A theatre operator needs a motion floor for a 48-seat effects theatre: one floor that carries all the guests and lifts, pitches and rolls with the film. Shows run back to back, all day, indoors. One floor is needed a year. It is a middle-priced product; safety and uptime matter more than looks.

The rear part is level and the front part falls 9° to the screen, for sight lines. Guests board from fixed landings. The fit-out contractor brings seats, rails, paint and the remaining deck, all counted as payload. The two front rows bolt to level feet on the slope, each with two M12 holes 115 mm apart. Each row has ten feet at 650 mm pitch, in two groups of five with 990 mm between the groups. The rows are 1,340 mm apart.

The site offers three-phase power, dry air at 7.5 bar, and 24 V DC with 4–20 mA signals from the show controller. The maker is a steel fabricator with a machine shop, and buys in castings, forgings, mouldings, coatings and automation parts.

| Need | Target or limit |
|---|---|
| Payload | 6.7 t |
| Heave | 165 mm at 200 mm/s |
| Pitch, from mid-travel | ±3° at 8°/s |
| Roll, from mid-travel | ±1.8° at 5°/s |
| Side load, any direction | 0.4 × loaded weight |
| Parked deck above slab | 1,810 mm, to meet the landings |
| Floor in plan, parked | up to 6.2 × 10.5 m |
| Slab area that may carry the machine | 3.6 × 6.2 m |
| Empty mass | up to 8.5 t |
| Largest section delivered | 6.2 × 2.5 × 3.0 m high |
| Deck ready to walk on, at one end | 2.2 m wide |
| Stop, power cut or broken supply line | floor stays where it is |
| Lowering by staff at slab level | within 10 s |

**Design reasoning**

**What the floor weighs and how far its corners move**

1. *Loads.* I allow 5.2 t for the moving steel. With 6.7 t of payload the loaded floor weighs 11.9 t × 9.81 = 117 kN. Its centre lies about 200 mm forward of the supports' middle. With supports 1,280 mm fore and aft, the front pair carries 117 × 1,480/2,560 = 68 kN, or 34 kN each. The side load is 0.4 × 117 = 47 kN; I size its path for 56 kN.

2. *Corner travel.* Pitch needs 1,280 × sin 3° = ±67 mm and roll 2,465 × sin 1.8° = ±77 mm. A stroke of 180 mm between stops covers these from 90 mm, and the full 165 mm of heave.

**Lifting 12 tonnes from a low, quiet corner**

3. *Four air bellows, 400 mm across.* Electric screws would need 117 kN × 0.2 m/s = 23 kW at the load, plus brakes. An air cylinder giving 42.9 kN at 6 bar needs a 302 mm bore, and is longer than its 180 mm stroke when closed; a bellows parks at 90 mm and has no sliding seal. Three bellows would carry 39 kN each even with a centred load, against 42.5 kN at the top of the stroke on the full 7.5 bar. Four it is.

4. *Force and moment.* At 6 bar and 200 mm height four bellows give 172 kN. With one pair at 6 bar and the other carrying the remaining weight, pitch has (172 − 117) × 1.28 = 70 kN m and roll 135 kN m. The forward centre takes 117 × 0.2 = 23 kN m of the pitch moment when the front rises, which leaves 47. I estimate 60 kN m for the sharpest pitch move, still to be tested, so it needs more than 6 bar. At 7.5 bar pitch has 125 − 23 = 102 kN m.

**A wide floor on a small patch of slab**

5. *The depth goes into the moving floor.* A shallow floor on a tall base would raise the links by about a metre, so the base would carry another 47 kN m in bending, and leave no depth to prop the overhangs. So the base is a low ring of 200 × 150 × 8 mm tube, 2,980 × 5,340 mm, with a foot under each bellows. The floor is a truss between a chord 480 mm up and a top frame at 1,730 mm.

6. *Propped wings.* Each side overhangs the outer truss frame by 2,200 mm. Plain cantilever joists would twist the beam they butt against. Three sloping struts a side carry the outer edge down to the frame's posts instead.

7. *Four floor sections.* Two core halves meet between twin middle frames, and a wing bolts to each end. A core half is 5.46 × 2.70 × 1.73 m and travels on its side. M20 bolts through welded sleeves clamp the frames with 137 kN each without crushing the tubes; I estimate 16 kN of pull. At the wings, bolted tabs take the shear.

**Leaving three motions free and holding the other three**

8. *Three links.* Bellows hold nothing sideways. Guide columns would need sliding bearings that also tilt. Two parallel links along the rows and one across them hold sway, yaw and surge. The shorter ones are 2,146 mm long and at most 105 mm out of level, so the floor wanders 105²/(2 × 2,146) = 2.6 mm.

9. *Link size.* The longest is 2,366 mm, of 75 × 6 mm tube, which buckles at 289 kN. A 50 × 6 mm tube would buckle at 76 kN, too near 56. The 35 mm pins see 56,000/(2 × 962) = 29 MPa in double shear, and 56,000 × (25 + 4 × 10 + 2 × 15)/(8 × 4,209) = 158 MPa in bending; quenched and tempered 42CrMo4 yields at about 750. A thrust beam and plate spread the cross link's force into the truss. An anchored foot takes it to the slab at the other end.

10. *Dampers.* A floor on air bounces, at an estimated 1.6 Hz, which the show can excite. Four corner dampers and one at the centre each give 2.7 kN at 0.2 m/s. The centre one hangs in a gimbal in the plane of the links' floor pins. The corner barrels have fins, because back-to-back shows heat them.

**Landing, overshoot and a lost link**

11. *Down.* Bumpers inside the bellows stop each corner; four cradles on the base carry more bumpers. I estimate that the worst landing sinks 14 mm, leaving the bellows at 76 mm against their least height of 75. That 1 mm isn't proof: the landing must be worked out with the bumpers' tolerances, and stiffer bumpers chosen if it falls short.

12. *Up and sideways.* An M24 tie rod catches each corner at 180 mm: 47,000/353 = 133 MPa. Six block buffers stand 20 mm off the truss in case a link is lost. Wedges under the chords keep steel in front of them as the floor rises.

**Air that stays in when the power goes**

13. *Flow.* A corner at 200 mm/s and 6 bar draws 0.0715 m² × 0.2 m/s × 7 = 0.1 m³/s, or 6,000 l/min of free air; roll takes 6,500. Each corner has a 7,500 l/min proportional valve.

14. *Holding.* A valve that shuts without power sits directly on each bellows' elbow, so no hose can burst between them. A key at the stop station opens small lowering valves fed from the controller's battery. The station stands on the slab behind the floor.

15. *Hoses and cables.* A 38 mm hose feeds a manifold, and 19 mm hoses run to the corners through grommets on the base. One trunk cable serves each corner. No electrical unit rides on the floor; only the sensors' draw wires reach it. Swivel tails keep the 19 mm hoses free of twist.

**Deck and seat feet**

16. Eleven rows of folded planks, 80 mm deep, bring the 1,730 mm frame to the landings' height. Twenty folded pedestals, cut to the 9° slope, give level seat feet. All are 55 mm high at the rear end: were the sixteen on the joists only 18 mm, the four over the wing splices would stand 37 mm above their rows.

**Making one a year**

One set pays for no pattern or mould, so the structure is cut and welded S355.

- Tube: sawn with flat end cuts; sleeve holes drilled.
- Plate: flat profiles 5 to 30 mm thick, drilled or tapped where needed.
- Planks, pedestals, cradle caps and control box: laser cut and folded; the pedestals and caps are S235.
- Link plugs, spacers and bushes: turned. Pins: turned and ground, in 42CrMo4.
- Gimbal ring, the manifold's flange face and nut pockets: milled.
- Link forks: welded as pairs on a web, bored in one line, then welded on with a gauge pin in the bore, so the holes stay in line.
- Bought: bellows, dampers, rod ends, buffers, valves, sensors, hose ends, signs and fasteners.

**Assembly**

1. Set out the floor plates and their packs, set down both base halves, level and bolt them, and fit the cross member.
2. Fit buffers, wear plates, valves, tray units and control box.
3. Bolt down the bellows on their adapters; add elbows and hold valves.
4. Pin the links to the base.
5. Lower both core halves, bolt them together and pin the links.
6. Slide in the centre damper; bolt the bellows' upper adapters to the floor; fit the corner dampers and up-stops before any air is let in. Stick a hot-surface sign on the base beside each damper.
7. Lower the wings; bolt the sleeves, then the tabs.
8. Set up the stop station and run hoses and cables.

For service, discs on the tie rods are nutted down onto the base to jack and prop the floor. A bellows then comes out with both adapters.

**Check against the brief**

One change named below is still missing from the model that follows, and it must be there before anything is released for making.

- Payload: lift met statically. The front bellows need 34 kN each at the top of heave and give 34 kN at 6 bar, 42.5 kN at 7.5 bar. This is the tightest point. The strength of truss, base and welds isn't shown; it must be worked out before release, as must weld fatigue and the life of bellows, rod ends and bushes in back-to-back shows.
- Heave, pitch and roll ranges: met singly. They share one stroke, so their limits cannot be reached together.
- Speeds: to be tested. With all four corners filling at 6 bar, the supply air at 7.5 bar passes the 32 mm bore of the main hose's tails at about 59 m/s. Only weight brings the floor down.
- Side load: to be tested. Pins and link tubes pass; rod ends, site anchors and the floor's tipping on its bellows need proof.
- Parked deck: met at 1,810 mm; a full house sinks it about 5 mm.
- Plan: met, 5.46 × 9.50 m.
- Slab area: met by the base, 3.19 × 5.55 m over feet and brackets. The light stop stand and its lead lie outside, so a question to the buyer: may the slab behind the floor carry them?
- Mass: met by estimate, 6.9 t, or 7.6 t at the high end; to be weighed.
- Delivered sections: met. The longest is a base half at 5.55 m, the tallest a core half at 2.70 m, the widest a wing at 2.40 m.
- Walkable deck: met, 2.53 m.
- Seat feet: met for holes, pitch and level; all ten feet of a row stand at one height.
- Holding after a stop, power cut or broken supply line: to be tested.
- Lowering: to be tested; 165 mm at about 30 mm/s takes 5.5 s. The site's offer names no battery, so another question to the buyer: will the controller have one for power cuts?
- Price: not costed.

Two more points stay open. Corner dampers may reach an estimated 135 °C in non-stop shows, so they have FKM seals and must cool before service. Only service staff go behind the site's skirts, so each damper, the centre one too, has a hot-surface sign beside it on the base; as the oil is rated for 150 °C, the temperature must be measured in such shows. If all valves run away, a tie rod may see an estimated 73 kN instead of 47; rods and welds are then inspected. The rod takes this at 73,000/353 = 207 MPa, but the tabs, catch plates and welds of the up-stops are sized for 47 kN, so this need is missed: they must be worked out for 73 kN, with the chord wall behind each tab, and made thicker where they fall short.

design.py (build123d, millimetres) builds the pieces and their assembly, and ends with product, the parts list, where each made piece names the folder of its shop programs. Part 1 of 3:

FILE: design.py
"""Pneumatic motion floor of a 48-seat theatre: a tube truss on four air bellows, held by three links."""
import math
from collections import defaultdict, namedtuple

from build123d import *

# X points to the screen, Y runs along the seat rows. The floor is drawn parked on its bumpers.
# The far half of the floor mirrors the near one

# ---------------------------------------------------------------- stock: depth, width, wall
Section = namedtuple("Section", "depth width wall")
BEAM = Section(150, 100, 6)
JOIST = Section(150, 75, 5)
TRUSS = Section(90, 90, 6)
DEEP_STRUT = Section(120, 90, 6)
OUTRIGGER = Section(75, 75, 5)
THIN = Section(50, 50, 4)
BASE = Section(200, 150, 8)
HALF = TRUSS.width / 2
HEAVY, MEDIUM, LIGHT, SHEET = 20, 15, 10, 6  # plate thicknesses
CLEAR = {3: 3.4, 4: 4.5, 6: 6.6, 8: 9, 10: 11, 12: 13.5, 16: 16.5, 20: 22}  # clearance holes
G112, G34, G12, G14 = (47.8, 2.309), (26.44, 1.814), (20.96, 1.814), (13.16, 1.337)  # ISO 228 pipe threads: diameter, pitch

STEEL, BARE = "structural steel S355", "#5a607c steel"
STOCK = {  # material and finish of the pieces that differ from that steel or its finish
    "Plank": (STEEL, "steel"),
    "End plank": (STEEL, "steel"),
    "Cradle cap": ("mild steel S235", BARE),
    "Pedestal": ("mild steel S235", BARE),
    "Wear plate": ("phosphor bronze", "bronze"),
    "Gimbal bush": ("phosphor bronze", "bronze"),
    "Link pin": ("alloy steel 42CrMo4", "steel"),
    "Manifold": ("aluminium 6061-T6", "aluminium"),
    "Control box": ("steel DC01", "grey paint"),
    "Box lid": ("acrylic", "clear"),  # the board's lamps are read through it
    "Interface board": ("FR4", "green plastic"),
}

# ---------------------------------------------------------------- motion
STROKE = 180  # between bumpers and tie rods
SINK = 40  # free travel below the parked pose; the bumpers give 5 under a full house, and 14 at most in a landing
HEAVE, MID_STROKE, PITCH, ROLL = 165, 90, 3, 1.8
CENTRE_Z = 320  # the three axes meet here, in the plane of the links' ends

# ---------------------------------------------------------------- base
BASE_X, BASE_Y, BASE_BOTTOM = 1490, 2670, 90  # outer faces of the ring; its far end mirrors the near one
BASE_TOP, BASE_MID = BASE_BOTTOM + BASE.depth, BASE_BOTTOM + BASE.depth / 2
INNER_X, INNER_Y = BASE_X - BASE.width, BASE_Y - BASE.width
FLANGE, FLANGE_BOLTS = (375, 335), (145, 135)  # splice in the middle of each end
CROSS_Y, CROSS_SHIM = 130, 5  # cross tube; its shims are cut from 1 to 10 mm plate to suit the gap
PAD, PAD_T, PAD_BOLTS = (200, 160), 25, (140, 100)  # tapped pad behind every bolted bracket
FOOT_Y = 2480
FLOOR_PLATE, FLOOR_PLATE_X = (435, 470, 20), 1372
SHIM, LEVELLER, LEVELLER_X = (280, 380, 25), (315, 440, 25), 1347
FOOT_PLATE, FOOT_PLATE_X = (410, 440, 20), 1390
STUD_X, STUD_PITCH, STUD_LENGTH = 1550, 360, 120
ANCHOR_PITCH = 120  # holes for the site's anchors, which take the side loads of the show
ANCHOR_PLATE, ANCHOR_HOLES = (420, 340, 25), (340, 260)  # grouted and anchored under the cross link, whose force it takes to the slab

# ---------------------------------------------------------------- bellows
BELLOWS_X, BELLOWS_Y, BELLOWS_D, BELLOWS_H = 1280, 2465, 400, 90
BEAD_D, BEAD_T, STUD_CIRCLE = 310, 12, 282.5  # bead plates of a 400 mm double-convolution bellows
BELLOWS_STUD = 25  # M10; the port is ordered as G3/4
RUBBER_WALL, WAIST_D, INNER_BUMPER_D = 6, 320, 150  # the bumper is the corner's lower stop, and keeps the bellows over its least height of 75
SEAT, SEAT_T, UPPER_SEAT_T, SEAT_BOLTS = 400, 30, 12, 340  # the square plates under and over each bellows; they come out with it
TOP_PLATE_T, FOOT_RIB = 30, (295, 88)  # a rib on each frame backs the plate across the bellows' axis
NUT_POCKET, NUT_HOLE, ELBOW_HOLE = (28, 18), 25, 60
ROLL_PIN, ROLL_PINS = (8, 24), [(-SEAT_BOLTS / 2, -135), (SEAT_BOLTS / 2, 135)]  # tight in the pad, clear of the rubber
ROLL_PIN_HOLE = 8.5  # the adapter slips over them
BELLOWS_Z = BASE_TOP + MEDIUM + SEAT_T
POST_FOOT = BELLOWS_Z + BELLOWS_H + UPPER_SEAT_T + TOP_PLATE_T

# ---------------------------------------------------------------- tall brackets and cradles: (outward from the base tube, height)
TALL_X, TALL_Y, TALL_WIDTH, TALL_BOTTOM, TALL_TOP = 845, 1790, 255, 92, 640
FACE_OUT = PAD_T + HEAVY  # pad and face plate
CHEEK_TOE = -150  # the straight slope passes 40 outside the parked chord, which lands tilted after a fault
CHEEK = [(0, TALL_BOTTOM), (FACE_OUT, TALL_BOTTOM), (100, 165), (100, 575), (FACE_OUT, TALL_TOP), (PAD_T, TALL_TOP),
         (CHEEK_TOE, 330), (CHEEK_TOE, BASE_TOP), (0, BASE_TOP)]
SIGHT_D, SIGHT_Z, BUFFER_BOLT_Z, BUFFER_BOLTS = 32, 492, 535, 89
BUFFER, BUFFER_Z, BUFFER_GAP = (130, 120), 565, 20  # they catch the floor if a link is lost; the show takes up to 15 of the gap
STRIKER_DROP = 100  # a wedge under the chord keeps steel before each buffer over the whole stroke
CRADLE_WIDTH, CRADLE_FACE_TOP, RIB_PITCH = 290, 322, 130
STEP_IN, STEP_OUT, STEP_Z = -215, -75, 410  # the ramps stay clear of a floor that lands at full tilt
RAMP, RAMP_ANGLE, BROW, BROW_ANGLE, CAP_BEND = 150, 65, 65, 20, 16
BAY = RIB_PITCH / 2
BUMPER_D, BUMPER_STUD, BUMPER_OUT = 60, 28, -160
WEAR_PLATE, WEAR_AT = (250, 80, 10), 90  # they guide the frames home as these are craned in, and stay clear in the show

# ---------------------------------------------------------------- truss and top frame
REAR_X, MID_X, FRONT_X = -1345, 490, 1345  # post lines
WING_Y, MIDDLE_Y = 2500, HALF + LIGHT  # the core parts between two middle frames, so that each half, on its side, goes on a lorry
CORE_Y = WING_Y - 2 * MIDDLE_Y
SPLICE_Y = (WING_Y + CORE_Y) / 2
CHORD_BOTTOM = 480
CHORD_Z, CHORD_TOP = CHORD_BOTTOM + HALF, CHORD_BOTTOM + TRUSS.depth
TOP, KINK_X, SLOPE, SLOPE_LENGTH, EDGE_Y = 1730, 445, 9, 2515, 4750
BACK_X = -2530  # rear edge of the level part
UNDER = TOP - BEAM.depth
SLOPE_JOISTS, WING_SLOPE_JOIST = (360, 620, 1410, 1835), 1030  # down the slope from the kink
LEVEL_JOISTS, WING_LEVEL_JOISTS = (-1850, -450), (-1245, 370)
DIAGONAL_X, DIAGONAL_ANGLE = -1168, 35
COUNTER_X, COUNTER_ANGLE = 370, 48
SIDE_DIAGONAL_Y, SIDE_DIAGONAL_ANGLE = 2245, 31
PLAN_DIAGONAL_X, PLAN_DIAGONAL_ANGLE = -1200, 34
REAR_OUTRIGGER_Z, REAR_OUTRIGGER_ANGLE = 720, 43
FRONT_OUTRIGGER_Z, FRONT_OUTRIGGER_ANGLE = 645, 38
STRUT_ANGLES = {REAR_X: 26.5, MID_X: 25.5, FRONT_X: 25}  # wing struts end on the edge beam's inner face
STRUT_SEATS = {REAR_X: 30, MID_X: 3, FRONT_X: 14}  # their lower edges above the beam's underside
THIN_POSTS, THIN_LAP = [250 + 515 * k for k in range(5)], 60
TAB_LAP, TAB_OUT, TAB_LENGTH, TAB_BOLT, TAB_PITCH = 70, 90, 165, 55, 95
POST_TABS = {REAR_X: (790, 1100, 1410), MID_X: (800, 1110, 1420), FRONT_X: (810, 1055, 1300)}
CHORD_TABS, BEAM_TAB_X = (-772, -263, 246, 937), -1072
# Through bolts in welded sleeves carry the pull across each splice: between the top beams, and low between the middle posts
SLEEVE_D, SLEEVE_WALL, SLEEVE_LENGTH = 40, 8, 2 * MIDDLE_Y
SLEEVE_HOLE = 40.5  # the sleeves are raw tube, and slip in before they are welded
LEVEL_SLEEVES, SLOPE_SLEEVES, POST_SLEEVE_Z = (-1470, 250), (760,), 630  # x; down the slope; height
PEDESTAL, PEDESTAL_T, PEDESTAL_BEND = (235, 180), 4, 4  # level seats on the slope, in two rows
PEDESTAL_ROWS = {735: SLOPE_JOISTS[0], 2075: SLOPE_JOISTS[-1]}  # x of their rear ends, and the joists they stand on
PEDESTAL_YS = [SPLICE_Y + 650 * k for k in (-3, -2, -1, 1)]
PEDESTAL_H = 55  # at the rear end, alike on the joists and over the wing splices
PEDESTAL_HOLES = [(60, 0), (175, 0)]  # for the seats' M12 bolts
PLANKS, PLANK_PITCH, PLANK_DEPTH, PLANK_LIP, PLANK_T, PLANK_BEND, PLANK_GAP = 11, 230, 80, 25, 2.5, 4, 2

# ---------------------------------------------------------------- guide links
LINK_Z, LINK_INBOARD, HANGER_REACH, CROSS_LINK_Y = 380, 130, 190, 330
LINK_D, LINK_WALL = 75, 6
THRUST_PLATE = (700, CROSS_LINK_Y - MIDDLE_Y - TRUSS.width)
PIN_D, PIN_PLAY, PIN_PROUD, PIN_TAIL, PIN_CHAMFER = 35, 0.04, 18, 4, 2
BALL_D, BALL_W, EYE_D, EYE_W, SHANK, SHANK_END = 47, 25, 82, 21, (36, 3), 140  # ISO 12240-4 rod end, 35 mm bore
PLUG_FACE, PLUG_COLLAR, PLUG_LENGTH, PLUG_PLAY, PLUG_EDGE, PLUG_LEAD = 100, 15, 50, 1, 1, 2
FORK, FORK_PLAY, LUG_R, SPACER_D, LEAD_IN = 45, 1, 55, 42, 0.5
WEB_HEIGHT, WEB_BACK, WEB_Z = 60, 65, {"Link lug": -30, "Link hanger": 45, "Cross hanger": 45}  # it makes each fork a weldment that fits the mill
KEEPER, KEEPER_BITE, KEEPER_PLAY, KEEPER_BOLTS = (80, 32, 8), 6, 0.5, (50, 29)

# ---------------------------------------------------------------- dampers, gimbal and tie rods
DAMPER_X, DAMPER_Y, DAMPER_Z, DAMPER_TRAVEL = 1235, 1925, 120, [-SINK, STROKE + 20]
DAMPER_LENGTH = CHORD_Z - DAMPER_Z
BARREL_D, BORE_D, ROD_D, PISTON, NECK, BARREL_CAP, ROD_GUIDE = 60, 45, 22, 25, 35, 10, 20
FINS, FIN_H, FIN_T, FIN_SPAN = 20, 20, 2.5, (75, 320)  # aluminium fins shed the corner dampers' heat when shows run without a pause
SIGN, SIGN_T, SIGN_ASIDE = 50, 1, 95  # hot-surface signs, this far beside each damper's axis
SMALL_EYE_D, SMALL_EYE_W, SMALL_BALL_D, SMALL_FORK, SMALL_LUG_R, LUG_ROOT = 50, 16, 32, 24, 30, 150
UPPER_LUG_DROP = 25  # the fork ends above the rod's shoulder, so that the eye is free to tilt
STRUT_Z, STRUT_BARREL, TRUNNION = 60, (145, 450), (100, 50)
SHOULDER_D, SHOULDER_LENGTH, SHOULDER_THREAD = 20, 20, 22  # ISO 7379 shoulder screw 20 x 20, M16
BUSH_D, BUSH_FLANGE, BUSH_PLAY, BUSH_PRESS, END_PLAY = 25, (32, 3), 0.1, 0.07, 0.2  # pressing closes the bore by half its play; fitted with MoS2 paste
BUSH_LEAD = 1
GIMBAL_GAP, LUG_GAP = BUSH_FLANGE[1] + END_PLAY, BUSH_FLANGE[1] + 0.8  # in the milled ring, and between the welded lugs
WINDOW = (124, TRUNNION[0] + 2 * GIMBAL_GAP)
RING, WINDOW_R, RING_R = (170, WINDOW[1] + 2 * MEDIUM, 45), 10, 10
YOKE = RING[0] + 2 * LUG_GAP
TIE_X, TIE_Y, TIE_D, TIE_TOP, TIE_LENGTH = 1215, 2120, 24, 580, 500  # each stop takes 47 kN: 8 bar under the empty floor, with impact
TIE_HOLE = 100  # the side buffers act before a rod meets its hole
CATCH, CATCH_T, CATCH_EDGE, CATCH_RISE, GUSSET_GAP, GUSSET_DEPTH = (330, 250), 25, 95, 50, 220, 170
CATCH_Z = BASE_TOP + CATCH_RISE
TIE_TAB, TIE_TAB_Z, TIE_CHEEK_GAP = (130, 90), 535, 60
TIE_DISC_D, TIE_DISC_BORE = 150, 26  # one disc bridges the hole for the buffer, which thus bears 3.2 MPa on its whole face
TIE_BUFFER_D, TIE_BUFFER_H, TIE_BUFFER_DISC = 140, 45, 20
JACK_Z = 405  # the other is locked here; nutted down on to the catch plate, it jacks the floor up and props it for service

# ---------------------------------------------------------------- air and electrics
SHELF, SHELF_Y, SHELF_Z, SHELF_T = (230, 480), 1520, 150, 8
SHELF_TOP = SHELF_Z + SHELF_T
VALVE_X, VALVE_Y, VALVE, VALVE_PORTS = 1175, 1540, (64, 150, 80), (-30, 30)
SENSOR_X = FRONT_X - HALF - LIGHT / 2  # in the plane of the flag
SPLITTER_Y, SPLITTER, SPLITTER_PORTS = 1350, (32, 130, 25), (-48, -24, 0, 24, 48)
FLAG_WIDTH, FLAG_ARM, FLAG_ARM_Z, EYELET = 60, 40, 445, (6.4, 14, 2)
FLAG_GAP = 25  # the steepest pitch that the stops allow, 4.2 deg, swings the flag by 14
SWITCH = (40, 40, 40 + SINK)  # its face looks at the side of the flag, which passes it when the bumpers give
SWITCH_X, SWITCH_Y = SENSOR_X - LIGHT / 2 - FLAG_GAP - SWITCH[0] / 2, 1480
REEL_X, REEL_Y, REEL = SENSOR_X - (LIGHT + EYELET[2]) / 2, 1650, (56, 90, 90)
EAR, EAR_T, M12_D, M12_H = 10, 8, 15, 35
NIPPLE_D, NIPPLE_BORE, NIPPLE, HOSE_D, ELBOW_DROP, ELBOW_REACH = 21, 16, 50, 26, 95, 30
SWIVEL = (28, 6)  # the nipple's thread turns on its tail, so that a hose crimped at both ends is screwed in without twist
HOLD, HOLD_COILS = (185, 70, 70), (45, 50, 66)  # it sits on the bellows' elbow, with no hose between them
HOLD_RELIEF, HOLD_VENT, HOLD_INLET, HOLD_PLUG = 40, 95, 160, 208  # along its side, from the elbow
HOLD_X, HOLD_Z = BELLOWS_X - ELBOW_REACH, BELLOWS_Z - ELBOW_DROP
EYE_YS, HOSE_EYE, HOSE_EYE_HOLE, HOSE_X = (-1050, -550, 1080), (100, 150), 62, 1285
GROMMET_BORE, GROMMET_D, GROMMET_LIP = 52, 68, 4
TRAY, TRAY_Z, TRAY_T = (1800, 630), 130, 6
TRAY_RIB_X, TRAY_RIB_DEPTH = 480, 70
TRAY_Y, TRAY_TOP = CROSS_Y + JOIST.width / 2 + TRAY[1] / 2, TRAY_Z + TRAY_T
MAIN_D, MAIN_BORE, MAIN_BEND, TAIL_D, TAIL = 50, 32, 5, 39, 70  # 38 mm hose: at 200 mm/s and 6 bar a corner draws 6,000 l/min, in roll 6,500
INLET_THREAD, UNION_THREAD, UNION_NUT = 35, 15, (55, 22)  # the main hose is held on the panel's coupling by a G1-1/2 union nut
DUMP_AT, DUMP, DUMP_PORT_DEPTH = (-640, 520), (170, 110, 90), 24
MANIFOLD_AT, MANIFOLD, MANIFOLD_BOLTS = (-60, DUMP_AT[1]), (250, 100, DUMP[2]), (160, 36)
MAIN_FLANGE, MAIN_FLANGE_BOLTS = (83, 94, 25), (35.7, 69.9)  # ISO 6162-1 DN 38, four M12
FLANGE_TAP_D, FLANGE_THREAD, FLANGE_TAP_DEPTH = 10.3, 29, 35
OUTLETS, OUTLET_D, GALLERY_D, GALLERY_DEPTH, PORT_DEPTH = (-65, -15, 35, 85), 24.5, 38, 225, 16
MANIFOLD_Z = TRAY_TOP + MANIFOLD[2] / 2
BOX_AT, BOX, BOX_T, BOX_FLANGE, BOX_BOLTS = (480, 440), (280, 170, 80), 1.5, 22, (250, 70)
LID_T, LID_BOLTS = 3, (BOX[0] + BOX_FLANGE, 110)
GLAND_XS, GLAND_Z = (-108, -72, -36, 0, 36, 72, 108), 60
GLANDS = ("dump", "rear near", "socket", "stop", "rear far", "front far", "front near")  # where each one's cable goes
BOARD, BOARD_T, STANDOFF, TERMINAL_Y, TERMINAL_H = (250, 110), 1.6, 10, 20, 10
BOARD_HOLES = [(x, y) for x in (-120, -40, 40, 120) for y in (-50, 50)]
HOST_D, TRUNK_D, LEAD_D, LEAST_BEND = 10, 8, 5, 3.5
LANES = {"dump": (690, LEAD_D), "near": (708, TRUNK_D), "socket": (726, HOST_D), "stop": (744, TRUNK_D), "far": (762, TRUNK_D)}  # y on the tray, cable
HOSE_RUNS, HOSE_TURN_X = {"near": 260, "far": 310}, 1090
DUCK_X, DUCK_Y, DUCK_Z, TRUNK_X = 1180, 100, 80, HOSE_X + 20  # the near lines pass under the cross tube
CLAMP, CLAMP_XS, CLAMP_Y, CLAMP_SCREWS = (20, 116, 18), (-780, -300, 300, 760), LANES["socket"][0], [(0, -50), (0, 50)]
PANEL_X, PANEL_Y, PANEL = -1440, 780, (400, 110)
PANEL_HOLES = {"air": (-130, 48), "socket": (0, 40), "stop": (130, 22)}  # place along the panel, thread
UNION_X = PANEL_X - SHEET / 2 + INLET_THREAD
STAND_X, STAND_Y, STAND_H = BACK_X - 500, PANEL_Y + PANEL_HOLES["stop"][0], 1200  # the stop station stands outside all that moves
STAND_FOOT, STAND_ANCHORS, STAND_HEAD = (240, 240), (180, 180), (120, 200)
STATION, STATION_Z, BUTTON_PITCH = (70, 180, 65), 1080, 55


def sin(angle):
    return math.sin(math.radians(angle))


def cos(angle):
    return math.cos(math.radians(angle))


def tan(angle):
    return math.tan(math.radians(angle))


def along(point, length, angle):
    return (point[0] + length * cos(angle), point[1] + length * sin(angle))


def corners(width, height):
    return [(i * width / 2, j * height / 2) for i in (-1, 1) for j in (-1, 1)]


def slope_top(x):
    return TOP - (x - KINK_X) * tan(SLOPE)


def beam_under(x):
    return UNDER if x < KINK_X else slope_top(x) - BEAM.depth / cos(SLOPE)


# ================================================================ sawn tubes
# A cut list entry: length on the axis, mitres in the plane of the depth, bevels across the width, and where sleeves go through.
Cut = namedtuple("Cut", "section length mitres bevels sleeves", defaults=[(0, 0), (0, 0), ()])


def brace(section, foot, angle, first, head, last):
    """A member that leaves foot at angle, from a face sloping by first to the face through head that slopes by last."""
    length = ((head[0] - foot[0]) * sin(last) - (head[1] - foot[1]) * cos(last)) / sin(last - angle)
    return Cut(section, length, tuple((angle - face) % 180 - 90 for face in (first, last)))


def sawn(cut):
    """A hollow section along X, its depth along Y."""
    depth, width, wall = cut.section
    spare = 2 * depth
    with BuildPart() as part:
        with BuildSketch(Plane.YZ.offset(-spare)):
            RectangleRounded(depth, width, 2 * wall)
            RectangleRounded(depth - 2 * wall, width - 2 * wall, wall, mode=Mode.SUBTRACT)
        extrude(amount=cut.length + 2 * spare)
        split(bisect_by=Plane((0, 0, 0), z_dir=(1, -tan(cut.mitres[0]), -tan(cut.bevels[0]))))
        split(bisect_by=Plane((cut.length, 0, 0), z_dir=(-1, tan(cut.mitres[1]), tan(cut.bevels[1]))))
        for x in cut.sleeves:
            with Locations((x, 0)):
                Hole(SLEEVE_HOLE / 2)
    return part.part


KINK_BACK = BEAM.depth / 2 * tan(SLOPE / 2)  # the mitre crosses the beams' axes this far from the kink
LEVEL_RUN, SLOPE_RUN = KINK_X - KINK_BACK - BACK_X, SLOPE_LENGTH - KINK_BACK
WING_SPAN = EDGE_Y - WING_Y - 1.5 * BEAM.width
BAY_SPAN = CORE_Y - MIDDLE_Y - TRUSS.width
FLUSH = (BEAM.width - TRUSS.width) / 2  # the side joists stand flush with the chords' inner faces
MAIN_JOISTS = {  # over each post line: the joist's x, and its top
    REAR_X: (REAR_X - FLUSH, TOP),
    MID_X: (MID_X, slope_top(MID_X + BEAM.width / 2)),
    FRONT_X: (FRONT_X + FLUSH, slope_top(FRONT_X + FLUSH + BEAM.width / 2)),
}
JOIST_UNDER = {x: top - BEAM.depth for x, (_, top) in MAIN_JOISTS.items()}
STRUT_RUN = EDGE_Y - BEAM.width - WING_Y - HALF

SIDE_TUBE = Cut(BASE, 2 * INNER_Y)
END_TUBE = Cut(BASE, BASE_X - HEAVY - LIGHT)
CROSS_TUBE = Cut(JOIST, 2 * (INNER_X - FACE_OUT - CROSS_SHIM))
ANCHOR_STUB = Cut(BASE, BASE_BOTTOM - ANCHOR_PLATE[2])
REAR_POST = Cut(TRUSS, UNDER - POST_FOOT)
MID_POST = Cut(TRUSS, beam_under(MID_X) - CHORD_TOP, (0, -SLOPE))
FRONT_POST = Cut(TRUSS, beam_under(FRONT_X) - POST_FOOT, (0, -SLOPE))
SHORT_FOOT = CHORD_BOTTOM + LIGHT  # the middle frames' outer posts stand on caps, which land on the bumpers
SHORT_REAR_POST, SHORT_FRONT_POST = (
    cut._replace(length=cut.length + POST_FOOT - SHORT_FOOT, sleeves=(POST_SLEEVE_Z - SHORT_FOOT,)) for cut in (REAR_POST, FRONT_POST))
CENTRE_POST = MID_POST._replace(sleeves=(POST_SLEEVE_Z - CHORD_TOP,))
STRIKER = Cut(TRUSS, STRIKER_DROP - HALF, (0, 45))
STAND_POST = Cut(THIN, STAND_H - LIGHT)
CROSS_CHORD = Cut(TRUSS, FRONT_X - REAR_X - TRUSS.width)
THRUST_BEAM = Cut(TRUSS, FRONT_X - MID_X - TRUSS.width)  # it spreads the cross link's 56 kN over two chords
LONG_CHORD = Cut(TRUSS, BAY_SPAN)
DIAGONAL = brace(TRUSS, (DIAGONAL_X, CHORD_TOP), DIAGONAL_ANGLE, 0, (0, UNDER), 0)
COUNTER_DIAGONAL = brace(TRUSS, (0, CHORD_TOP), COUNTER_ANGLE, 0, (0, UNDER), 0)
REAR_DIAGONAL, MID_DIAGONAL, FRONT_DIAGONAL = (brace(TRUSS, (0, CHORD_TOP), SIDE_DIAGONAL_ANGLE, 0, (0, z), 0) for z in JOIST_UNDER.values())
PLAN_DIAGONAL = brace(TRUSS, (0, 0), PLAN_DIAGONAL_ANGLE, 90, (BAY_SPAN, 0), 90)
REAR_OUTRIGGER = brace(OUTRIGGER, (0, REAR_OUTRIGGER_Z), REAR_OUTRIGGER_ANGLE, 90, (0, UNDER), 0)
FRONT_OUTRIGGER = brace(OUTRIGGER, (0, FRONT_OUTRIGGER_Z), FRONT_OUTRIGGER_ANGLE, 90, (0, beam_under(FRONT_X + HALF)), -SLOPE)
REAR_STRUT = brace(TRUSS, (0, 0), STRUT_ANGLES[REAR_X], 90, (STRUT_RUN, 0), 90)
MID_STRUT = brace(TRUSS, (0, 0), STRUT_ANGLES[MID_X], 90, (STRUT_RUN, 0), 90)
FRONT_STRUT = brace(DEEP_STRUT, (0, 0), STRUT_ANGLES[FRONT_X], 90, (STRUT_RUN, 0), 90)
REAR_THIN_POST, FRONT_THIN_POST = (Cut(THIN, JOIST_UNDER[x] - CHORD_TOP + 2 * THIN_LAP) for x in (REAR_X, FRONT_X))
LEVEL_BEAM = Cut(BEAM, LEVEL_RUN - BEAM.width, (0, SLOPE / 2), sleeves=[x - BACK_X - BEAM.width for x in LEVEL_SLEEVES])
SLOPE_BEAM = Cut(BEAM, SLOPE_RUN - BEAM.width, (-SLOPE / 2, 0), sleeves=[down - KINK_BACK for down in SLOPE_SLEEVES])
NEAR_LEVEL_BEAM, FAR_LEVEL_BEAM = (Cut(BEAM, LEVEL_RUN - BEAM.width / 2, LEVEL_BEAM.mitres, (bevel, 0)) for bevel in (-45, 45))
NEAR_SLOPE_BEAM, FAR_SLOPE_BEAM = (Cut(BEAM, SLOPE_RUN - BEAM.width / 2, SLOPE_BEAM.mitres, (0, bevel)) for bevel in (45, -45))
WING_EDGE = Cut(BEAM, EDGE_Y - BEAM.width / 2 - SPLICE_Y - 1, bevels=(0, 45))
CORE_EDGE = Cut(BEAM, SPLICE_Y - 2)
WING_JOIST = Cut(JOIST, WING_SPAN)
CORE_JOIST = Cut(JOIST, CORE_Y - MIDDLE_Y - BEAM.width)
MAIN_JOIST = Cut(BEAM, CORE_JOIST.length)


def make_side_tube():
    return sawn(SIDE_TUBE)


def make_end_tube():
    return sawn(END_TUBE)


def make_cross_tube():
    return sawn(CROSS_TUBE)


def make_anchor_stub():
    return sawn(ANCHOR_STUB)


def make_rear_post():
    return sawn(REAR_POST)


def make_mid_post():
    return sawn(MID_POST)


def make_front_post():
    return sawn(FRONT_POST)


def make_short_rear_post():
    return sawn(SHORT_REAR_POST)


def make_short_front_post():
    return sawn(SHORT_FRONT_POST)


def make_centre_post():
    return sawn(CENTRE_POST)


def make_striker():
    return sawn(STRIKER)


def make_stand_post():
    return sawn(STAND_POST)


def make_cross_chord():
    return sawn(CROSS_CHORD)


def make_long_chord():
    return sawn(LONG_CHORD)


def make_thrust_beam():
    return sawn(THRUST_BEAM)


def make_diagonal():
    return sawn(DIAGONAL)


def make_counter_diagonal():
    return sawn(COUNTER_DIAGONAL)


def make_rear_diagonal():
    return sawn(REAR_DIAGONAL)


def make_mid_diagonal():
    return sawn(MID_DIAGONAL)


def make_front_diagonal():
    return sawn(FRONT_DIAGONAL)


def make_plan_diagonal():
    return sawn(PLAN_DIAGONAL)


def make_rear_outrigger():
    return sawn(REAR_OUTRIGGER)


def make_front_outrigger():
    return sawn(FRONT_OUTRIGGER)


def make_rear_strut():
    return sawn(REAR_STRUT)


def make_mid_strut():
    return sawn(MID_STRUT)


def make_front_strut():
    return sawn(FRONT_STRUT)


def make_rear_thin_post():
    return sawn(REAR_THIN_POST)


def make_front_thin_post():
    return sawn(FRONT_THIN_POST)


def make_level_beam():
    return sawn(LEVEL_BEAM)


def make_slope_beam():
    return sawn(SLOPE_BEAM)


def make_near_level_beam():
    return sawn(NEAR_LEVEL_BEAM)


def make_far_level_beam():
    return sawn(FAR_LEVEL_BEAM)


def make_near_slope_beam():
    return sawn(NEAR_SLOPE_BEAM)


def make_far_slope_beam():
    return sawn(FAR_SLOPE_BEAM)


def make_wing_edge():
    return sawn(WING_EDGE)


def make_core_edge():
    return sawn(CORE_EDGE)


def make_wing_joist():
    return sawn(WING_JOIST)


def make_core_joist():
    return sawn(CORE_JOIST)


def make_main_joist():
    return sawn(MAIN_JOIST)


# ================================================================ flat plates: the outline in XY, the thickness about z = 0
def plate(size, thickness, holes=None, radius=5):
    """A rectangular plate with rounded corners; holes: {diameter: places}."""
    with BuildPart() as part:
        with BuildSketch():
            RectangleRounded(*size, radius)
        extrude(amount=thickness / 2, both=True)
        for diameter, places in (holes or {}).items():
            with Locations(*places):
                Hole(diameter / 2)
    return part.part


def profile(points, thickness, holes=None, rounds=None):
    """A plate of any outline; rounds: {radius: corners}."""
    with BuildPart() as part:
        with BuildSketch() as outline:
            with BuildLine():
                Polyline(*points, close=True)
            make_face()
            for radius, places in (rounds or {}).items():
                fillet([outline.vertices().sort_by_distance((*place, 0))[0] for place in places], radius)
        extrude(amount=thickness / 2, both=True)
        for diameter, places in (holes or {}).items():
            with Locations(*places):
                Hole(diameter / 2)
    return part.part


def make_end_cap():
    return plate(BASE[:2], LIGHT, radius=2 * BASE.wall)


FLANGE_HOLES = [(i * FLANGE_BOLTS[0], j * FLANGE_BOLTS[1]) for i in (-1, 0, 1) for j in (-1, 0, 1) if i or j]


def make_splice_flange():
    return plate(FLANGE, HEAVY, {CLEAR[20]: FLANGE_HOLES})


def make_bracket_pad():
    return plate(PAD, PAD_T, {20: corners(*PAD_BOLTS)})


def make_cross_flange():
    return plate((PAD[0] + 10, PAD[1] + 20), HEAVY, {CLEAR[20]: corners(*PAD_BOLTS)})


def make_cross_shim():
    return plate(PAD, CROSS_SHIM, {CLEAR[20]: corners(*PAD_BOLTS)})


def make_anchor_plate():
    return plate(ANCHOR_PLATE[:2], ANCHOR_PLATE[2], {CLEAR[20]: corners(*ANCHOR_HOLES)})


def foot_holes(middle, pitch):
    return [(STUD_X - middle, side * pitch / 2) for side in (-1, 1)]


def make_floor_plate():
    return plate(FLOOR_PLATE[:2], FLOOR_PLATE[2], {20: foot_holes(FLOOR_PLATE_X, STUD_PITCH), CLEAR[20]: foot_holes(FLOOR_PLATE_X, ANCHOR_PITCH)})


def make_shim_plate():
    return plate(SHIM[:2], SHIM[2])


def make_levelling_plate():
    return plate(LEVELLER[:2], LEVELLER[2])


def make_foot_plate():
    return plate(FOOT_PLATE[:2], FOOT_PLATE[2], {CLEAR[20]: foot_holes(FOOT_PLATE_X, STUD_PITCH) + foot_holes(FOOT_PLATE_X, ANCHOR_PITCH)})


BELLOWS_STUDS = [along((0, 0), STUD_CIRCLE / 2, angle) for angle in (0, 90, 180, 270)]


def make_corner_pad():
    return plate((SEAT, SEAT), MEDIUM, {12: corners(SEAT_BOLTS, SEAT_BOLTS), ROLL_PIN[0]: [(x, -y) for x, y in ROLL_PINS], ELBOW_HOLE: [(0, 0)]})


def make_adapter_blank():
    return plate((SEAT, SEAT), SEAT_T, {CLEAR[12]: corners(SEAT_BOLTS, SEAT_BOLTS), CLEAR[10]: BELLOWS_STUDS, ROLL_PIN_HOLE: ROLL_PINS, ELBOW_HOLE: [(0, 0)]})


def make_bellows_adapter():
    with BuildPart() as part:
        add(make_adapter_blank())
        with BuildSketch(Plane.XY.offset(SEAT_T / 2)):  # pockets for the bellows' nuts; this face goes down
            with Locations(*BELLOWS_STUDS):
                Circle(NUT_POCKET[0] / 2)
        extrude(amount=-NUT_POCKET[1], mode=Mode.SUBTRACT)
    return part.part


def make_upper_adapter():
    return plate((SEAT, SEAT), UPPER_SEAT_T, {CLEAR[12]: corners(SEAT_BOLTS, SEAT_BOLTS), CLEAR[10]: BELLOWS_STUDS})


def make_top_plate():
    return plate((SEAT, SEAT), TOP_PLATE_T, {12: corners(SEAT_BOLTS, SEAT_BOLTS), NUT_HOLE: BELLOWS_STUDS})


def make_foot_rib():
    return plate(FOOT_RIB, LIGHT)


def make_post_cap():
    return plate(TRUSS[:2], LIGHT, radius=2 * TRUSS.wall)


def make_thrust_plate():
    """It joins the thrust beam to the middle frame's chord, which thus takes the cross link's force along its length."""
    return plate(THRUST_PLATE, LIGHT)


def face_outline(width, top):
    return [(-width / 2, TALL_BOTTOM), (width / 2, TALL_BOTTOM), (width / 2, top), (-width / 2, top)]


FACE_HOLES = [(x, BASE_MID + z) for x, z in corners(*PAD_BOLTS)]
BUFFER_HOLES = [(side * BUFFER_BOLTS / 2, BUFFER_BOLT_Z) for side in (-1, 1)]


def make_bracket_face():
    return profile(face_outline(TALL_WIDTH, TALL_TOP), HEAVY, {CLEAR[20]: FACE_HOLES, SIGHT_D: [(0, SIGHT_Z)], CLEAR[10]: BUFFER_HOLES})


def make_bracket_cheek():
    return profile(CHEEK, HEAVY, rounds={15: CHEEK[2:4]})


def make_cradle_face():
    return profile(face_outline(CRADLE_WIDTH, CRADLE_FACE_TOP), HEAVY, {CLEAR[20]: FACE_HOLES})


RAMP_FOOT = (STEP_OUT, STEP_Z)
RAMP_HEAD = along(RAMP_FOOT, RAMP, RAMP_ANGLE)
CAP_LINE = [(STEP_IN, STEP_Z), RAMP_FOOT, RAMP_HEAD, along(RAMP_HEAD, BROW, BROW_ANGLE)]  # the ribs' edge, under the cap
WEAR_SEAT = along(RAMP_FOOT, WEAR_AT, RAMP_ANGLE)


def make_cradle_rib():
    outer = [(105, 500), (105, 150), (FACE_OUT, TALL_BOTTOM), (FACE_OUT, CRADLE_FACE_TOP), (-10, CRADLE_FACE_TOP), (-10, BASE_TOP), (STEP_IN, BASE_TOP)]
    return profile(CAP_LINE + outer, HEAVY, rounds={20: [RAMP_FOOT, RAMP_HEAD], 60: outer[:1]})


def make_wear_plate():
    return plate(WEAR_PLATE[:2], WEAR_PLATE[2], {8: [(-BAY, 0), (BAY, 0)]})


def tab_holes(x):
    return [(x, side * TAB_PITCH / 2) for side in (-1, 1)]


TAB_T = {"Splice tab": LIGHT, "Double tab": LIGHT, "Beam tab": LIGHT - FLUSH}  # each fills half the gap between two frames


def tab(thickness):
    """It laps the tube to the left of x = 0."""
    outline = [(-TAB_LAP, -TAB_LENGTH / 2), (TAB_OUT, -TAB_LENGTH / 2), (TAB_OUT, TAB_LENGTH / 2), (-TAB_LAP, TAB_LENGTH / 2)]
    return profile(outline, thickness, {CLEAR[20]: tab_holes(TAB_BOLT)}, {8: outline})


def make_splice_tab():
    return tab(TAB_T["Splice tab"])


def make_beam_tab():
    return tab(TAB_T["Beam tab"])


def make_double_tab():
    return plate((TRUSS.width + 2 * TAB_OUT, TAB_LENGTH), LIGHT, {CLEAR[20]: tab_holes(-HALF - TAB_BOLT) + tab_holes(HALF + TAB_BOLT)}, radius=8)


# Lugs have their pin at the origin and the link towards +X.
KEEPER_HOLES = [(side * KEEPER_BOLTS[0] / 2, KEEPER_BOLTS[1]) for side in (-1, 1)]
NOSE = [(LUG_R, -LUG_R), (LUG_R, LUG_R)]


def saddle(x, y, ear=30, height=70):
    """A seat under a chord whose underside has its middle at x, y, with an ear up the chord's +X side."""
    side = HALF + 1
    return [(x + u, y + v) for u, v in ((side + ear, height), (side, height), (side, 0), (5 - HALF, 0), (5 - HALF, -25))]


def make_link_lug():
    """Its back slopes away under the striker."""
    face, top = -LINK_INBOARD, BASE_TOP - LINK_Z
    outline = NOSE + [(-LUG_R, LUG_R), (face - 20, top + 45), (face - 120, top + 30), (face - 120, top), (face, top), (face, top - 110), (face + 30, top - 110)]
    return profile(outline, MEDIUM, {PIN_D: [(0, 0)], 8: KEEPER_HOLES}, {30: outline[:4]})


def make_link_hanger():
    outline = NOSE + saddle(-HANGER_REACH, CHORD_BOTTOM - CENTRE_Z) + [(-35, -LUG_R)]
    return profile(outline, MEDIUM, {PIN_D: [(0, 0)], 8: KEEPER_HOLES}, {30: NOSE + outline[-1:]})


def make_cross_hanger():
    """It runs under the whole thrust beam, from chord to chord."""
    top, back = CHORD_BOTTOM - CENTRE_Z, -HANGER_REACH - HALF / 2
    front = back + FRONT_X - MID_X + HALF
    outline = [NOSE[0], (LUG_R, LUG_R), (front, top - 30), (front, top), (back, top), (back, top - 25), (-LUG_R, -LUG_R)]
    return profile(outline, MEDIUM, {PIN_D: [(0, 0)], 8: KEEPER_HOLES}, {30: NOSE + outline[-1:]})


def make_fork_web():
    return plate((FORK, WEB_HEIGHT), MEDIUM, radius=2)


KEEPER_EDGE = PIN_D / 2 - KEEPER_BITE + KEEPER_PLAY


def make_keeper():
    outline = [(x, KEEPER_EDGE + y) for x, y in ((-KEEPER[0] / 2, 0), (KEEPER[0] / 2, 0), (KEEPER[0] / 2, KEEPER[1]), (-KEEPER[0] / 2, KEEPER[1]))]
    return profile(outline, KEEPER[2], {CLEAR[8]: KEEPER_HOLES}, {4: outline})


def make_gimbal_lug():
    """It hangs from the near middle frame, whose chord lies towards +X."""
    seat = saddle(MIDDLE_Y, CHORD_BOTTOM - CENTRE_Z)
    outline = [(-35, -35), (35, -35), (seat[0][0], seat[-1][1])] + seat[:-1] + [(-35, 60)]
    return profile(outline, MEDIUM, {BUSH_D: [(0, 0)]}, {25: outline[:2] + outline[-1:]})


def make_gimbal_bridge():
    """It makes the two lugs a yoke that fits the drill press."""
    return plate((YOKE, TRUSS.width - 2 * TRUSS.wall), MEDIUM, radius=2)


def make_lower_damper_lug():
    r, face = SMALL_LUG_R, INNER_X - DAMPER_X
    outline = [(-r, r), (-r, -r), (face, -r), (face, LUG_ROOT - r), (face - 15, LUG_ROOT - r), (45, r)]
    return profile(outline, LIGHT, {CLEAR[16]: [(0, 0)]}, {25: outline[:2], 15: outline[-1:]})


def make_upper_damper_lug():
    r, face = SMALL_LUG_R, FRONT_X - HALF - DAMPER_X
    outline = [(-r, r), (-r, -UPPER_LUG_DROP), (face, -UPPER_LUG_DROP), (face, r)]
    return profile(outline, LIGHT, {CLEAR[16]: [(0, 0)]}, {25: outline[:2]})


def make_strut_lug():
    r, face = SMALL_LUG_R, CROSS_Y - JOIST.width / 2
    outline = [(-r, r), (-r, -r), (r, -r), (face, 50), (face, 180), (face - 25, 180), (45, 45)]
    return profile(outline, LIGHT, {CLEAR[16]: [(0, 0)]}, {25: outline[:3]})


def make_catch_plate():
    return plate(CATCH, CATCH_T, {TIE_HOLE: [(CATCH_EDGE - CATCH[0] / 2, 0)]}, radius=10)


def make_tie_disc():
    with BuildPart() as part:
        Cylinder(TIE_DISC_D / 2, HEAVY)
        Hole(TIE_DISC_BORE / 2)
    return part.part


TIE_TAB_X = FRONT_X - HALF - TIE_TAB[0] / 2


def make_tie_tab():
    return plate(TIE_TAB, HEAVY, {TIE_D: [(TIE_X - TIE_TAB_X, 0)]})


def make_tie_cheek():
    """It carries the tab, and hooks under the chord; x = 0 lies on the chord's inner face."""
    nose, hook = -TIE_TAB[0], 75
    outline = [(nose, TIE_TAB_Z - 35), (-20, CHORD_BOTTOM - 50), (hook, CHORD_BOTTOM - 25), (hook, CHORD_BOTTOM), (0, CHORD_BOTTOM), (0, TIE_TAB_Z), (nose, TIE_TAB_Z)]
    return profile(outline, LIGHT, rounds={15: outline[:2]})


def make_catch_gusset():
    """Its notch sits on the base tube's inner edge, and it carries the catch plate."""
    reach = TIE_X - CATCH_EDGE - INNER_X
    tail = reach + CATCH[0]
    outline = [(reach, CATCH_RISE - 40), (-30, -GUSSET_DEPTH), (0, -GUSSET_DEPTH), (0, 0), (tail, 0), (tail, CATCH_RISE), (reach, CATCH_RISE)]
    return profile(outline, LIGHT, rounds={15: outline[:2]})


def ears(size):
    """The two screws of a unit that stands on a shelf."""
    return [(0, side * (size[1] / 2 + EAR)) for side in (-1, 1)]


SHELF_X = INNER_X - SHELF[0] / 2
VALVE_EARS = [(side * (VALVE[0] / 2 + EAR), 0) for side in (-1, 1)]
SPLITTER_EARS = [(side * (SPLITTER[0] / 2 + EAR), 0) for side in (-1, 1)]
SHELF_UNITS = {
    "Splitter": (SENSOR_X, SPLITTER_Y, SPLITTER_EARS),
    "Down switch": (SWITCH_X, SWITCH_Y, ears(SWITCH)),
    "Position sensor": (REEL_X, REEL_Y, ears(REEL)),
    "Valve": (VALVE_X, VALVE_Y, VALVE_EARS),
}
SHELF_SCREWS = [(x + dx, y + dy) for x, y, places in SHELF_UNITS.values() for dx, dy in places]


def make_valve_shelf():
    return plate(SHELF, SHELF_T, {6: [(x - SHELF_X, y - SHELF_Y) for x, y in SHELF_SCREWS]})


def make_sensor_flag():
    """Its foot trips the down switch, and its arm takes the reel's wire."""
    w, foot, arm = FLAG_WIDTH / 2, SHELF_TOP + SWITCH[2] - SWITCH[1], REEL_Y - SWITCH_Y
    low, high, tip, top = FLAG_ARM_Z - FLAG_ARM / 2, FLAG_ARM_Z + FLAG_ARM / 2, arm + FLAG_ARM / 2, CHORD_TOP - 20
    outline = [(-w, foot), (w, foot), (w, low), (tip, low), (tip, high), (w, high), (w, top), (-w, top)]
    return profile(outline, LIGHT, {6: [(arm, FLAG_ARM_Z)]}, {8: outline[:6]})


def make_hose_eye():
    return plate(HOSE_EYE, LIGHT, {HOSE_EYE_HOLE: [(HOSE_X - INNER_X + HOSE_EYE[0] / 2, 0)]})


DUMP_SCREWS = corners(DUMP[0] - 4 * EAR, DUMP[1] + 2 * EAR)
MANIFOLD_SCREWS = [(side * MANIFOLD_BOLTS[0] / 2, MANIFOLD_BOLTS[1]) for side in (-1, 1)]


def make_service_tray():
    groups = ((DUMP_AT, DUMP_SCREWS), (MANIFOLD_AT, MANIFOLD_SCREWS), (BOX_AT, corners(*BOX_BOLTS)), *(((x, CLAMP_Y), CLAMP_SCREWS) for x in CLAMP_XS))
    return plate(TRAY, TRAY_T, {6: [(x + dx, y + dy - TRAY_Y) for (x, y), places in groups for dx, dy in places]})


def make_tray_rib():
    """It hooks under the cross tube, whose face lies at x = 0."""
    tube, hook, tip = BASE_MID - JOIST.depth / 2, -65, TRAY[1] - 30
    outline = [(hook, tube - 25), (0, TRAY_Z - TRAY_RIB_DEPTH), (tip, TRAY_Z - 20), (tip, TRAY_Z), (0, TRAY_Z), (0, tube), (hook, tube)]
    return profile(outline, LIGHT, rounds={8: outline[:3]})


def make_panel():
    return plate(PANEL, SHEET, {thread + 0.5: [(x, 0)] for x, thread in PANEL_HOLES.values()})


STATION_EARS = [(side * (STATION[0] / 2 + EAR), 0) for side in (-1, 1)]


def make_stand_foot():
    return plate(STAND_FOOT, LIGHT, {CLEAR[12]: corners(*STAND_ANCHORS)}, radius=10)


def make_stand_head():
    return plate(STAND_HEAD, LIGHT, {6: STATION_EARS}, radius=10)


def make_box_lid():
    return plate((BOX[0] + 2 * BOX_FLANGE, BOX[1]), LID_T, {CLEAR[4]: corners(*LID_BOLTS)})


def make_interface_board():
    with BuildPart() as part:
        Box(*BOARD, BOARD_T, align=(Align.CENTER, Align.CENTER, Align.MIN))
        with Locations(*BOARD_HOLES):
            Hole(1.6)
    return part.part


# ================================================================ bent sheet
def strip(line, thickness, radius):
    """The section of a bent strip, from its middle line and inner radius."""
    with BuildSketch() as section:
        with BuildLine():
            FilletPolyline(*line, radius=radius + thickness / 2)
        trace(line_width=thickness)
    return section.sketch


def shifted(line, by):
    """The polyline that runs by this much to the left of line."""
    ways = [math.degrees(math.atan2(b[1] - a[1], b[0] - a[0])) for a, b in zip(line, line[1:])]
    return [along(point, by / cos((after - before) / 2), (before + after) / 2 + 90) for point, before, after in zip(line, ways[:1] + ways, ways + ways[-1:])]


CAP_MIDDLE = shifted(CAP_LINE, LIGHT / 2)


def make_cradle_cap():
    with BuildPart() as part:
        extrude(strip(CAP_MIDDLE, LIGHT, CAP_BEND), CRADLE_WIDTH / 2, both=True)
        for (x, y), angle, diameter in (((BUMPER_OUT, STEP_Z), 90, CLEAR[10]), (WEAR_SEAT, RAMP_ANGLE + 90, CLEAR[8])):
            with BuildSketch(Plane((x, y, 0), x_dir=(0, 0, 1), z_dir=(cos(angle), sin(angle), 0))):
                with Locations((-BAY, 0), (BAY, 0)):
                    Circle(diameter / 2)
            extrude(amount=LIGHT, mode=Mode.SUBTRACT)
    return part.part


PLANK_LENGTH, END_PLANK_LENGTH = KINK_X - LEVEL_JOISTS[0], LEVEL_JOISTS[0] - PLANK_GAP - BACK_X  # they butt over the rear joist
PLANK_HALF = (PLANK_PITCH - PLANK_GAP) / 2
PLANK_MIDDLE = [(PLANK_HALF - PLANK_LIP, PLANK_T / 2), (PLANK_HALF - PLANK_T / 2, PLANK_T / 2), (PLANK_HALF - PLANK_T / 2, PLANK_DEPTH - PLANK_T / 2)]
PLANK_MIDDLE += [(-x, y) for x, y in PLANK_MIDDLE[::-1]]


def channel(length):
    with BuildPart() as part:
        extrude(strip(PLANK_MIDDLE, PLANK_T, PLANK_BEND), length / 2, both=True)
    return part.part


def make_plank():
    return channel(PLANK_LENGTH)


def make_end_plank():
    return channel(END_PLANK_LENGTH)


def pedestal_middle(leg):
    """Across a pedestal whose top lies at 0, where its legs are this long."""
    y = (PEDESTAL[1] - PEDESTAL_T) / 2
    return [(-y, -leg), (-y, -PEDESTAL_T / 2), (y, -PEDESTAL_T / 2), (y, -leg)]


def pedestal(height):
    """A channel along X with its level top at z = 0; its toes follow the slope."""
    with BuildPart() as part:
        extrude(Plane.YZ * strip(pedestal_middle(height + PEDESTAL[0]), PEDESTAL_T, PEDESTAL_BEND), PEDESTAL[0], dir=(1, 0, 0))
        split(bisect_by=Plane((0, 0, -height), z_dir=(sin(SLOPE), 0, cos(SLOPE))))
        with Locations(*PEDESTAL_HOLES):
            Hole(CLEAR[12] / 2)
    return part.part


def make_pedestal():
    return pedestal(PEDESTAL_H)


BOX_WALL_X, BOX_WALL_Y = (BOX[0] - BOX_T) / 2, (BOX[1] - BOX_T) / 2

BOX_HAT = [(-BOX[0] / 2 - BOX_FLANGE, BOX[2] - BOX_T / 2), (-BOX_WALL_X, BOX[2] - BOX_T / 2), (-BOX_WALL_X, BOX_T / 2)]
BOX_HAT += [(-x, z) for x, z in BOX_HAT[::-1]]
BOX_TROUGH = [(-BOX_WALL_Y, BOX[2]), (-BOX_WALL_Y, BOX_T / 2), (BOX_WALL_Y, BOX_T / 2), (BOX_WALL_Y, BOX[2])]
BOX_FLOOR = (BOX[0] - 4 * BOX_T, BOX[1] - 4 * BOX_T)  # flat between the bends
STANDOFF_HOLE, CLINCH_HOLE, GLAND_HOLE = 4.2, 5.4, 16.3


def make_control_box():
    with BuildPart() as part:
        extrude(Plane.XZ * strip(BOX_HAT, BOX_T, BOX_T), BOX_FLOOR[1] / 2, both=True)
        extrude(Plane.YZ * strip(BOX_TROUGH, BOX_T, BOX_T), BOX_FLOOR[0] / 2, both=True)
        for diameter, pattern in ((CLEAR[6], corners(*BOX_BOLTS)), (STANDOFF_HOLE, BOARD_HOLES), (CLINCH_HOLE, corners(*LID_BOLTS))):
            with Locations(*pattern):
                Hole(diameter / 2)
        with BuildSketch(Plane.XZ.offset(-BOX_WALL_Y)):
            with Locations(*[(x, GLAND_Z) for x in GLAND_XS]):
                Circle(GLAND_HOLE / 2)
        extrude(amount=BOX_T, both=True, mode=Mode.SUBTRACT)
    return part.part


# ================================================================ turned and milled pieces
def turned(points):
    """A piece revolved about Z from (radius, z) points."""
    with BuildPart() as part:
        with BuildSketch(Plane.XZ):
            with BuildLine():
                Polyline(*points, close=True)
            make_face()
        revolve(axis=Axis.Z)
    return part.part


SIDE_LINK_LENGTH = math.hypot(INNER_Y - LINK_INBOARD - HANGER_REACH - MIDDLE_Y, LINK_Z - CENTRE_Z)
CROSS_LINK_LENGTH = math.hypot(INNER_X - LINK_INBOARD + FRONT_X - HANGER_REACH, LINK_Z - CENTRE_Z)
LINK_END = PLUG_FACE + PLUG_COLLAR


def link_tube(length):
    with BuildPart() as part:
        with BuildSketch(Plane.YZ):
            Circle(LINK_D / 2)
            Circle(LINK_D / 2 - LINK_WALL, mode=Mode.SUBTRACT)
        extrude(amount=length - 2 * LINK_END)
    return part.part


def make_side_link_tube():
    return link_tube(SIDE_LINK_LENGTH)


def make_cross_link_tube():
    return link_tube(CROSS_LINK_LENGTH)


def make_splice_sleeve():
    with BuildPart() as part:
        with BuildSketch(Plane.YZ):
            Circle(SLEEVE_D / 2)
            Circle(SLEEVE_D / 2 - SLEEVE_WALL, mode=Mode.SUBTRACT)
        extrude(amount=SLEEVE_LENGTH / 2, both=True)
    return part.part


SPIGOT_D = LINK_D - 2 * LINK_WALL - PLUG_PLAY


def make_link_plug():
    """Threaded M36 x 3 right through; the collar's face lies at z = 0."""
    bore, collar, spigot = SHANK[0] / 2, LINK_D / 2, SPIGOT_D / 2
    return turned([(bore, 0), (collar - PLUG_EDGE, 0), (collar, PLUG_EDGE), (collar, PLUG_COLLAR),
                   (spigot, PLUG_COLLAR), (spigot, PLUG_LENGTH - PLUG_LEAD), (spigot - PLUG_LEAD, PLUG_LENGTH), (bore, PLUG_LENGTH)])


FORK_OUT = FORK / 2 + MEDIUM
PIN_ENDS = (-FORK_OUT - PIN_TAIL, FORK_OUT + PIN_PROUD)
KEEPER_SLOT = (FORK_OUT - KEEPER_PLAY, FORK_OUT + KEEPER[2] + KEEPER_PLAY)


def make_link_pin():
    with BuildPart() as part:
        with BuildSketch(Plane.XY.offset(PIN_ENDS[0])):
            Circle((PIN_D - PIN_PLAY) / 2)
        extrude(amount=PIN_ENDS[1] - PIN_ENDS[0])
        chamfer(part.edges().filter_by(GeomType.CIRCLE), PIN_CHAMFER)
        with Locations((0, PIN_D / 2 - KEEPER_BITE, KEEPER_SLOT[0])):  # the keeper's slot
            Box(PIN_D, PIN_D, KEEPER_SLOT[1] - KEEPER_SLOT[0], align=(Align.CENTER, Align.MIN, Align.MIN), mode=Mode.SUBTRACT)
    return part.part


SPACER_BORE, SPACER_LENGTH = PIN_D + 0.2, (FORK - BALL_W - FORK_PLAY) / 2


def make_link_spacer():
    bore, rim, edge = SPACER_BORE / 2, SPACER_D / 2, LEAD_IN
    return turned([(bore, 0), (rim, 0), (rim, SPACER_LENGTH - edge), (rim - edge, SPACER_LENGTH), (bore + edge, SPACER_LENGTH), (bore, SPACER_LENGTH - edge)])


def make_gimbal_bush():
    """The flange lies below z = 0; its chamfer leads the ring in between the lugs."""
    bore, seat, flange, lead = (SHOULDER_D + BUSH_PLAY) / 2, (BUSH_D + BUSH_PRESS) / 2, BUSH_FLANGE[0] / 2, LEAD_IN
    return turned([(bore, -BUSH_FLANGE[1]), (flange - BUSH_LEAD, -BUSH_FLANGE[1]), (flange, BUSH_LEAD - BUSH_FLANGE[1]), (flange, 0), (seat, 0),
                   (seat, MEDIUM - lead), (seat - lead, MEDIUM), (bore + lead, MEDIUM), (bore, MEDIUM - lead)])


def make_gimbal_ring():
    with BuildPart() as part:
        with BuildSketch():
            RectangleRounded(*RING[:2], RING_R)
            RectangleRounded(*WINDOW, WINDOW_R, mode=Mode.SUBTRACT)
        extrude(amount=RING[2] / 2, both=True)
        Cylinder(BUSH_D / 2, RING[1], rotation=(90, 0, 0), mode=Mode.SUBTRACT)  # pitch bushes
        Cylinder(16 / 2, RING[0], rotation=(0, 90, 0), mode=Mode.SUBTRACT)  # M16 for the roll screws
    return part.part


MAIN_FLANGE_HOLES = [(-MANIFOLD[0] / 2, y, z) for z, y in corners(*MAIN_FLANGE_BOLTS)]


def make_manifold():
    """A flanged inlet at the end of a gallery, and four G3/4 outlets at the side."""
    length, width, _ = MANIFOLD
    with BuildPart() as part:
        Box(*MANIFOLD)
        with Locations(Plane((-length / 2, 0, 0), z_dir=(-1, 0, 0))):
            Hole(GALLERY_D / 2, GALLERY_DEPTH)
        with Locations(Plane((GALLERY_DEPTH - length / 2, 0, 0), z_dir=(1, 0, 0))):  # the drill's point
            Cone(GALLERY_D / 2, 0, GALLERY_D / 2 / tan(59), align=(Align.CENTER, Align.CENTER, Align.MIN), mode=Mode.SUBTRACT)
        with Locations(*[Plane(place, z_dir=(-1, 0, 0)) for place in MAIN_FLANGE_HOLES]):
            CounterBoreHole(FLANGE_TAP_D / 2, 12 / 2, FLANGE_THREAD, FLANGE_TAP_DEPTH)
        with Locations(*[Plane((x, -width / 2, 0), z_dir=(0, -1, 0)) for x in OUTLETS]):
            CounterBoreHole(OUTLET_D / 2, G34[0] / 2, PORT_DEPTH, width / 2)
        with Locations(*MANIFOLD_SCREWS):
            Hole(CLEAR[6] / 2)
    return part.part


# ================================================================ bought parts
HEX = {8: (13, 5.3, 6.8), 10: (16, 6.4, 8.4), 12: (18, 7.5, 10.8), 16: (24, 10, 14.8), 20: (30, 12.5, 18), 24: (36, 15, 21.5)}  # flats, head, nut
WASHER = {8: (8.4, 16, 1.6), 12: (13, 24, 2.5), 20: (21, 37, 3)}  # bore, outside, thickness
ON_FLOOR = (Align.CENTER, Align.CENTER, Align.MIN)
HANGING = (Align.CENTER, Align.CENTER, Align.MAX)


def hexagon(flats, height, bore=0, z=0):
    with BuildPart() as part:
        with BuildSketch(Plane.XY.offset(z)):
            RegularPolygon(flats / 2, 6, major_radius=False)
            if bore:
                Circle(bore / 2, mode=Mode.SUBTRACT)
        extrude(amount=height)
    return part.part


def make_bolt(d, length):
    with BuildPart() as part:
        add(hexagon(*HEX[d][:2]))
        Cylinder(d / 2, length, align=HANGING)
    return part.part


def make_nut(d, height=None):
    return hexagon(HEX[d][0], height or HEX[d][2], d)


def make_lock_nut(d, overall=None):
    flats, _, height = HEX[d]
    with BuildPart() as part:
        add(hexagon(flats, height))
        Cylinder(0.45 * flats, overall or height + 0.3 * d, align=ON_FLOOR)  # collar for the nylon ring
        Hole(d / 2)
    return part.part


def make_screw(d, length, head, height):
    return turned([(0, -length), (d / 2, -length), (d / 2, 0), (head / 2, 0), (head / 2, height), (0, height)])


def make_sleeve(bore, outside, length):
    return turned([(bore / 2, 0), (outside / 2, 0), (outside / 2, length), (bore / 2, length)])


def make_rod(d, length):
    return turned([(0, -length), (d / 2, -length), (d / 2, 0), (0, 0)])


def make_clinch_nut():
    return turned([(2, -0.9), (CLINCH_HOLE / 2, -0.9), (CLINCH_HOLE / 2, 0), (3.95, 0), (3.95, 2), (2, 2)])


def make_gland():
    with BuildPart() as part:
        add(turned([(0, -8), (8, -8), (8, 0), (7.6, 0), (7.6, 5.5), (10.6, 5.5), (10.6, 20), (7.6, 25), (0, 25)]))
        add(hexagon(19, 3.5))
        Hole(5.2)
    return part.part
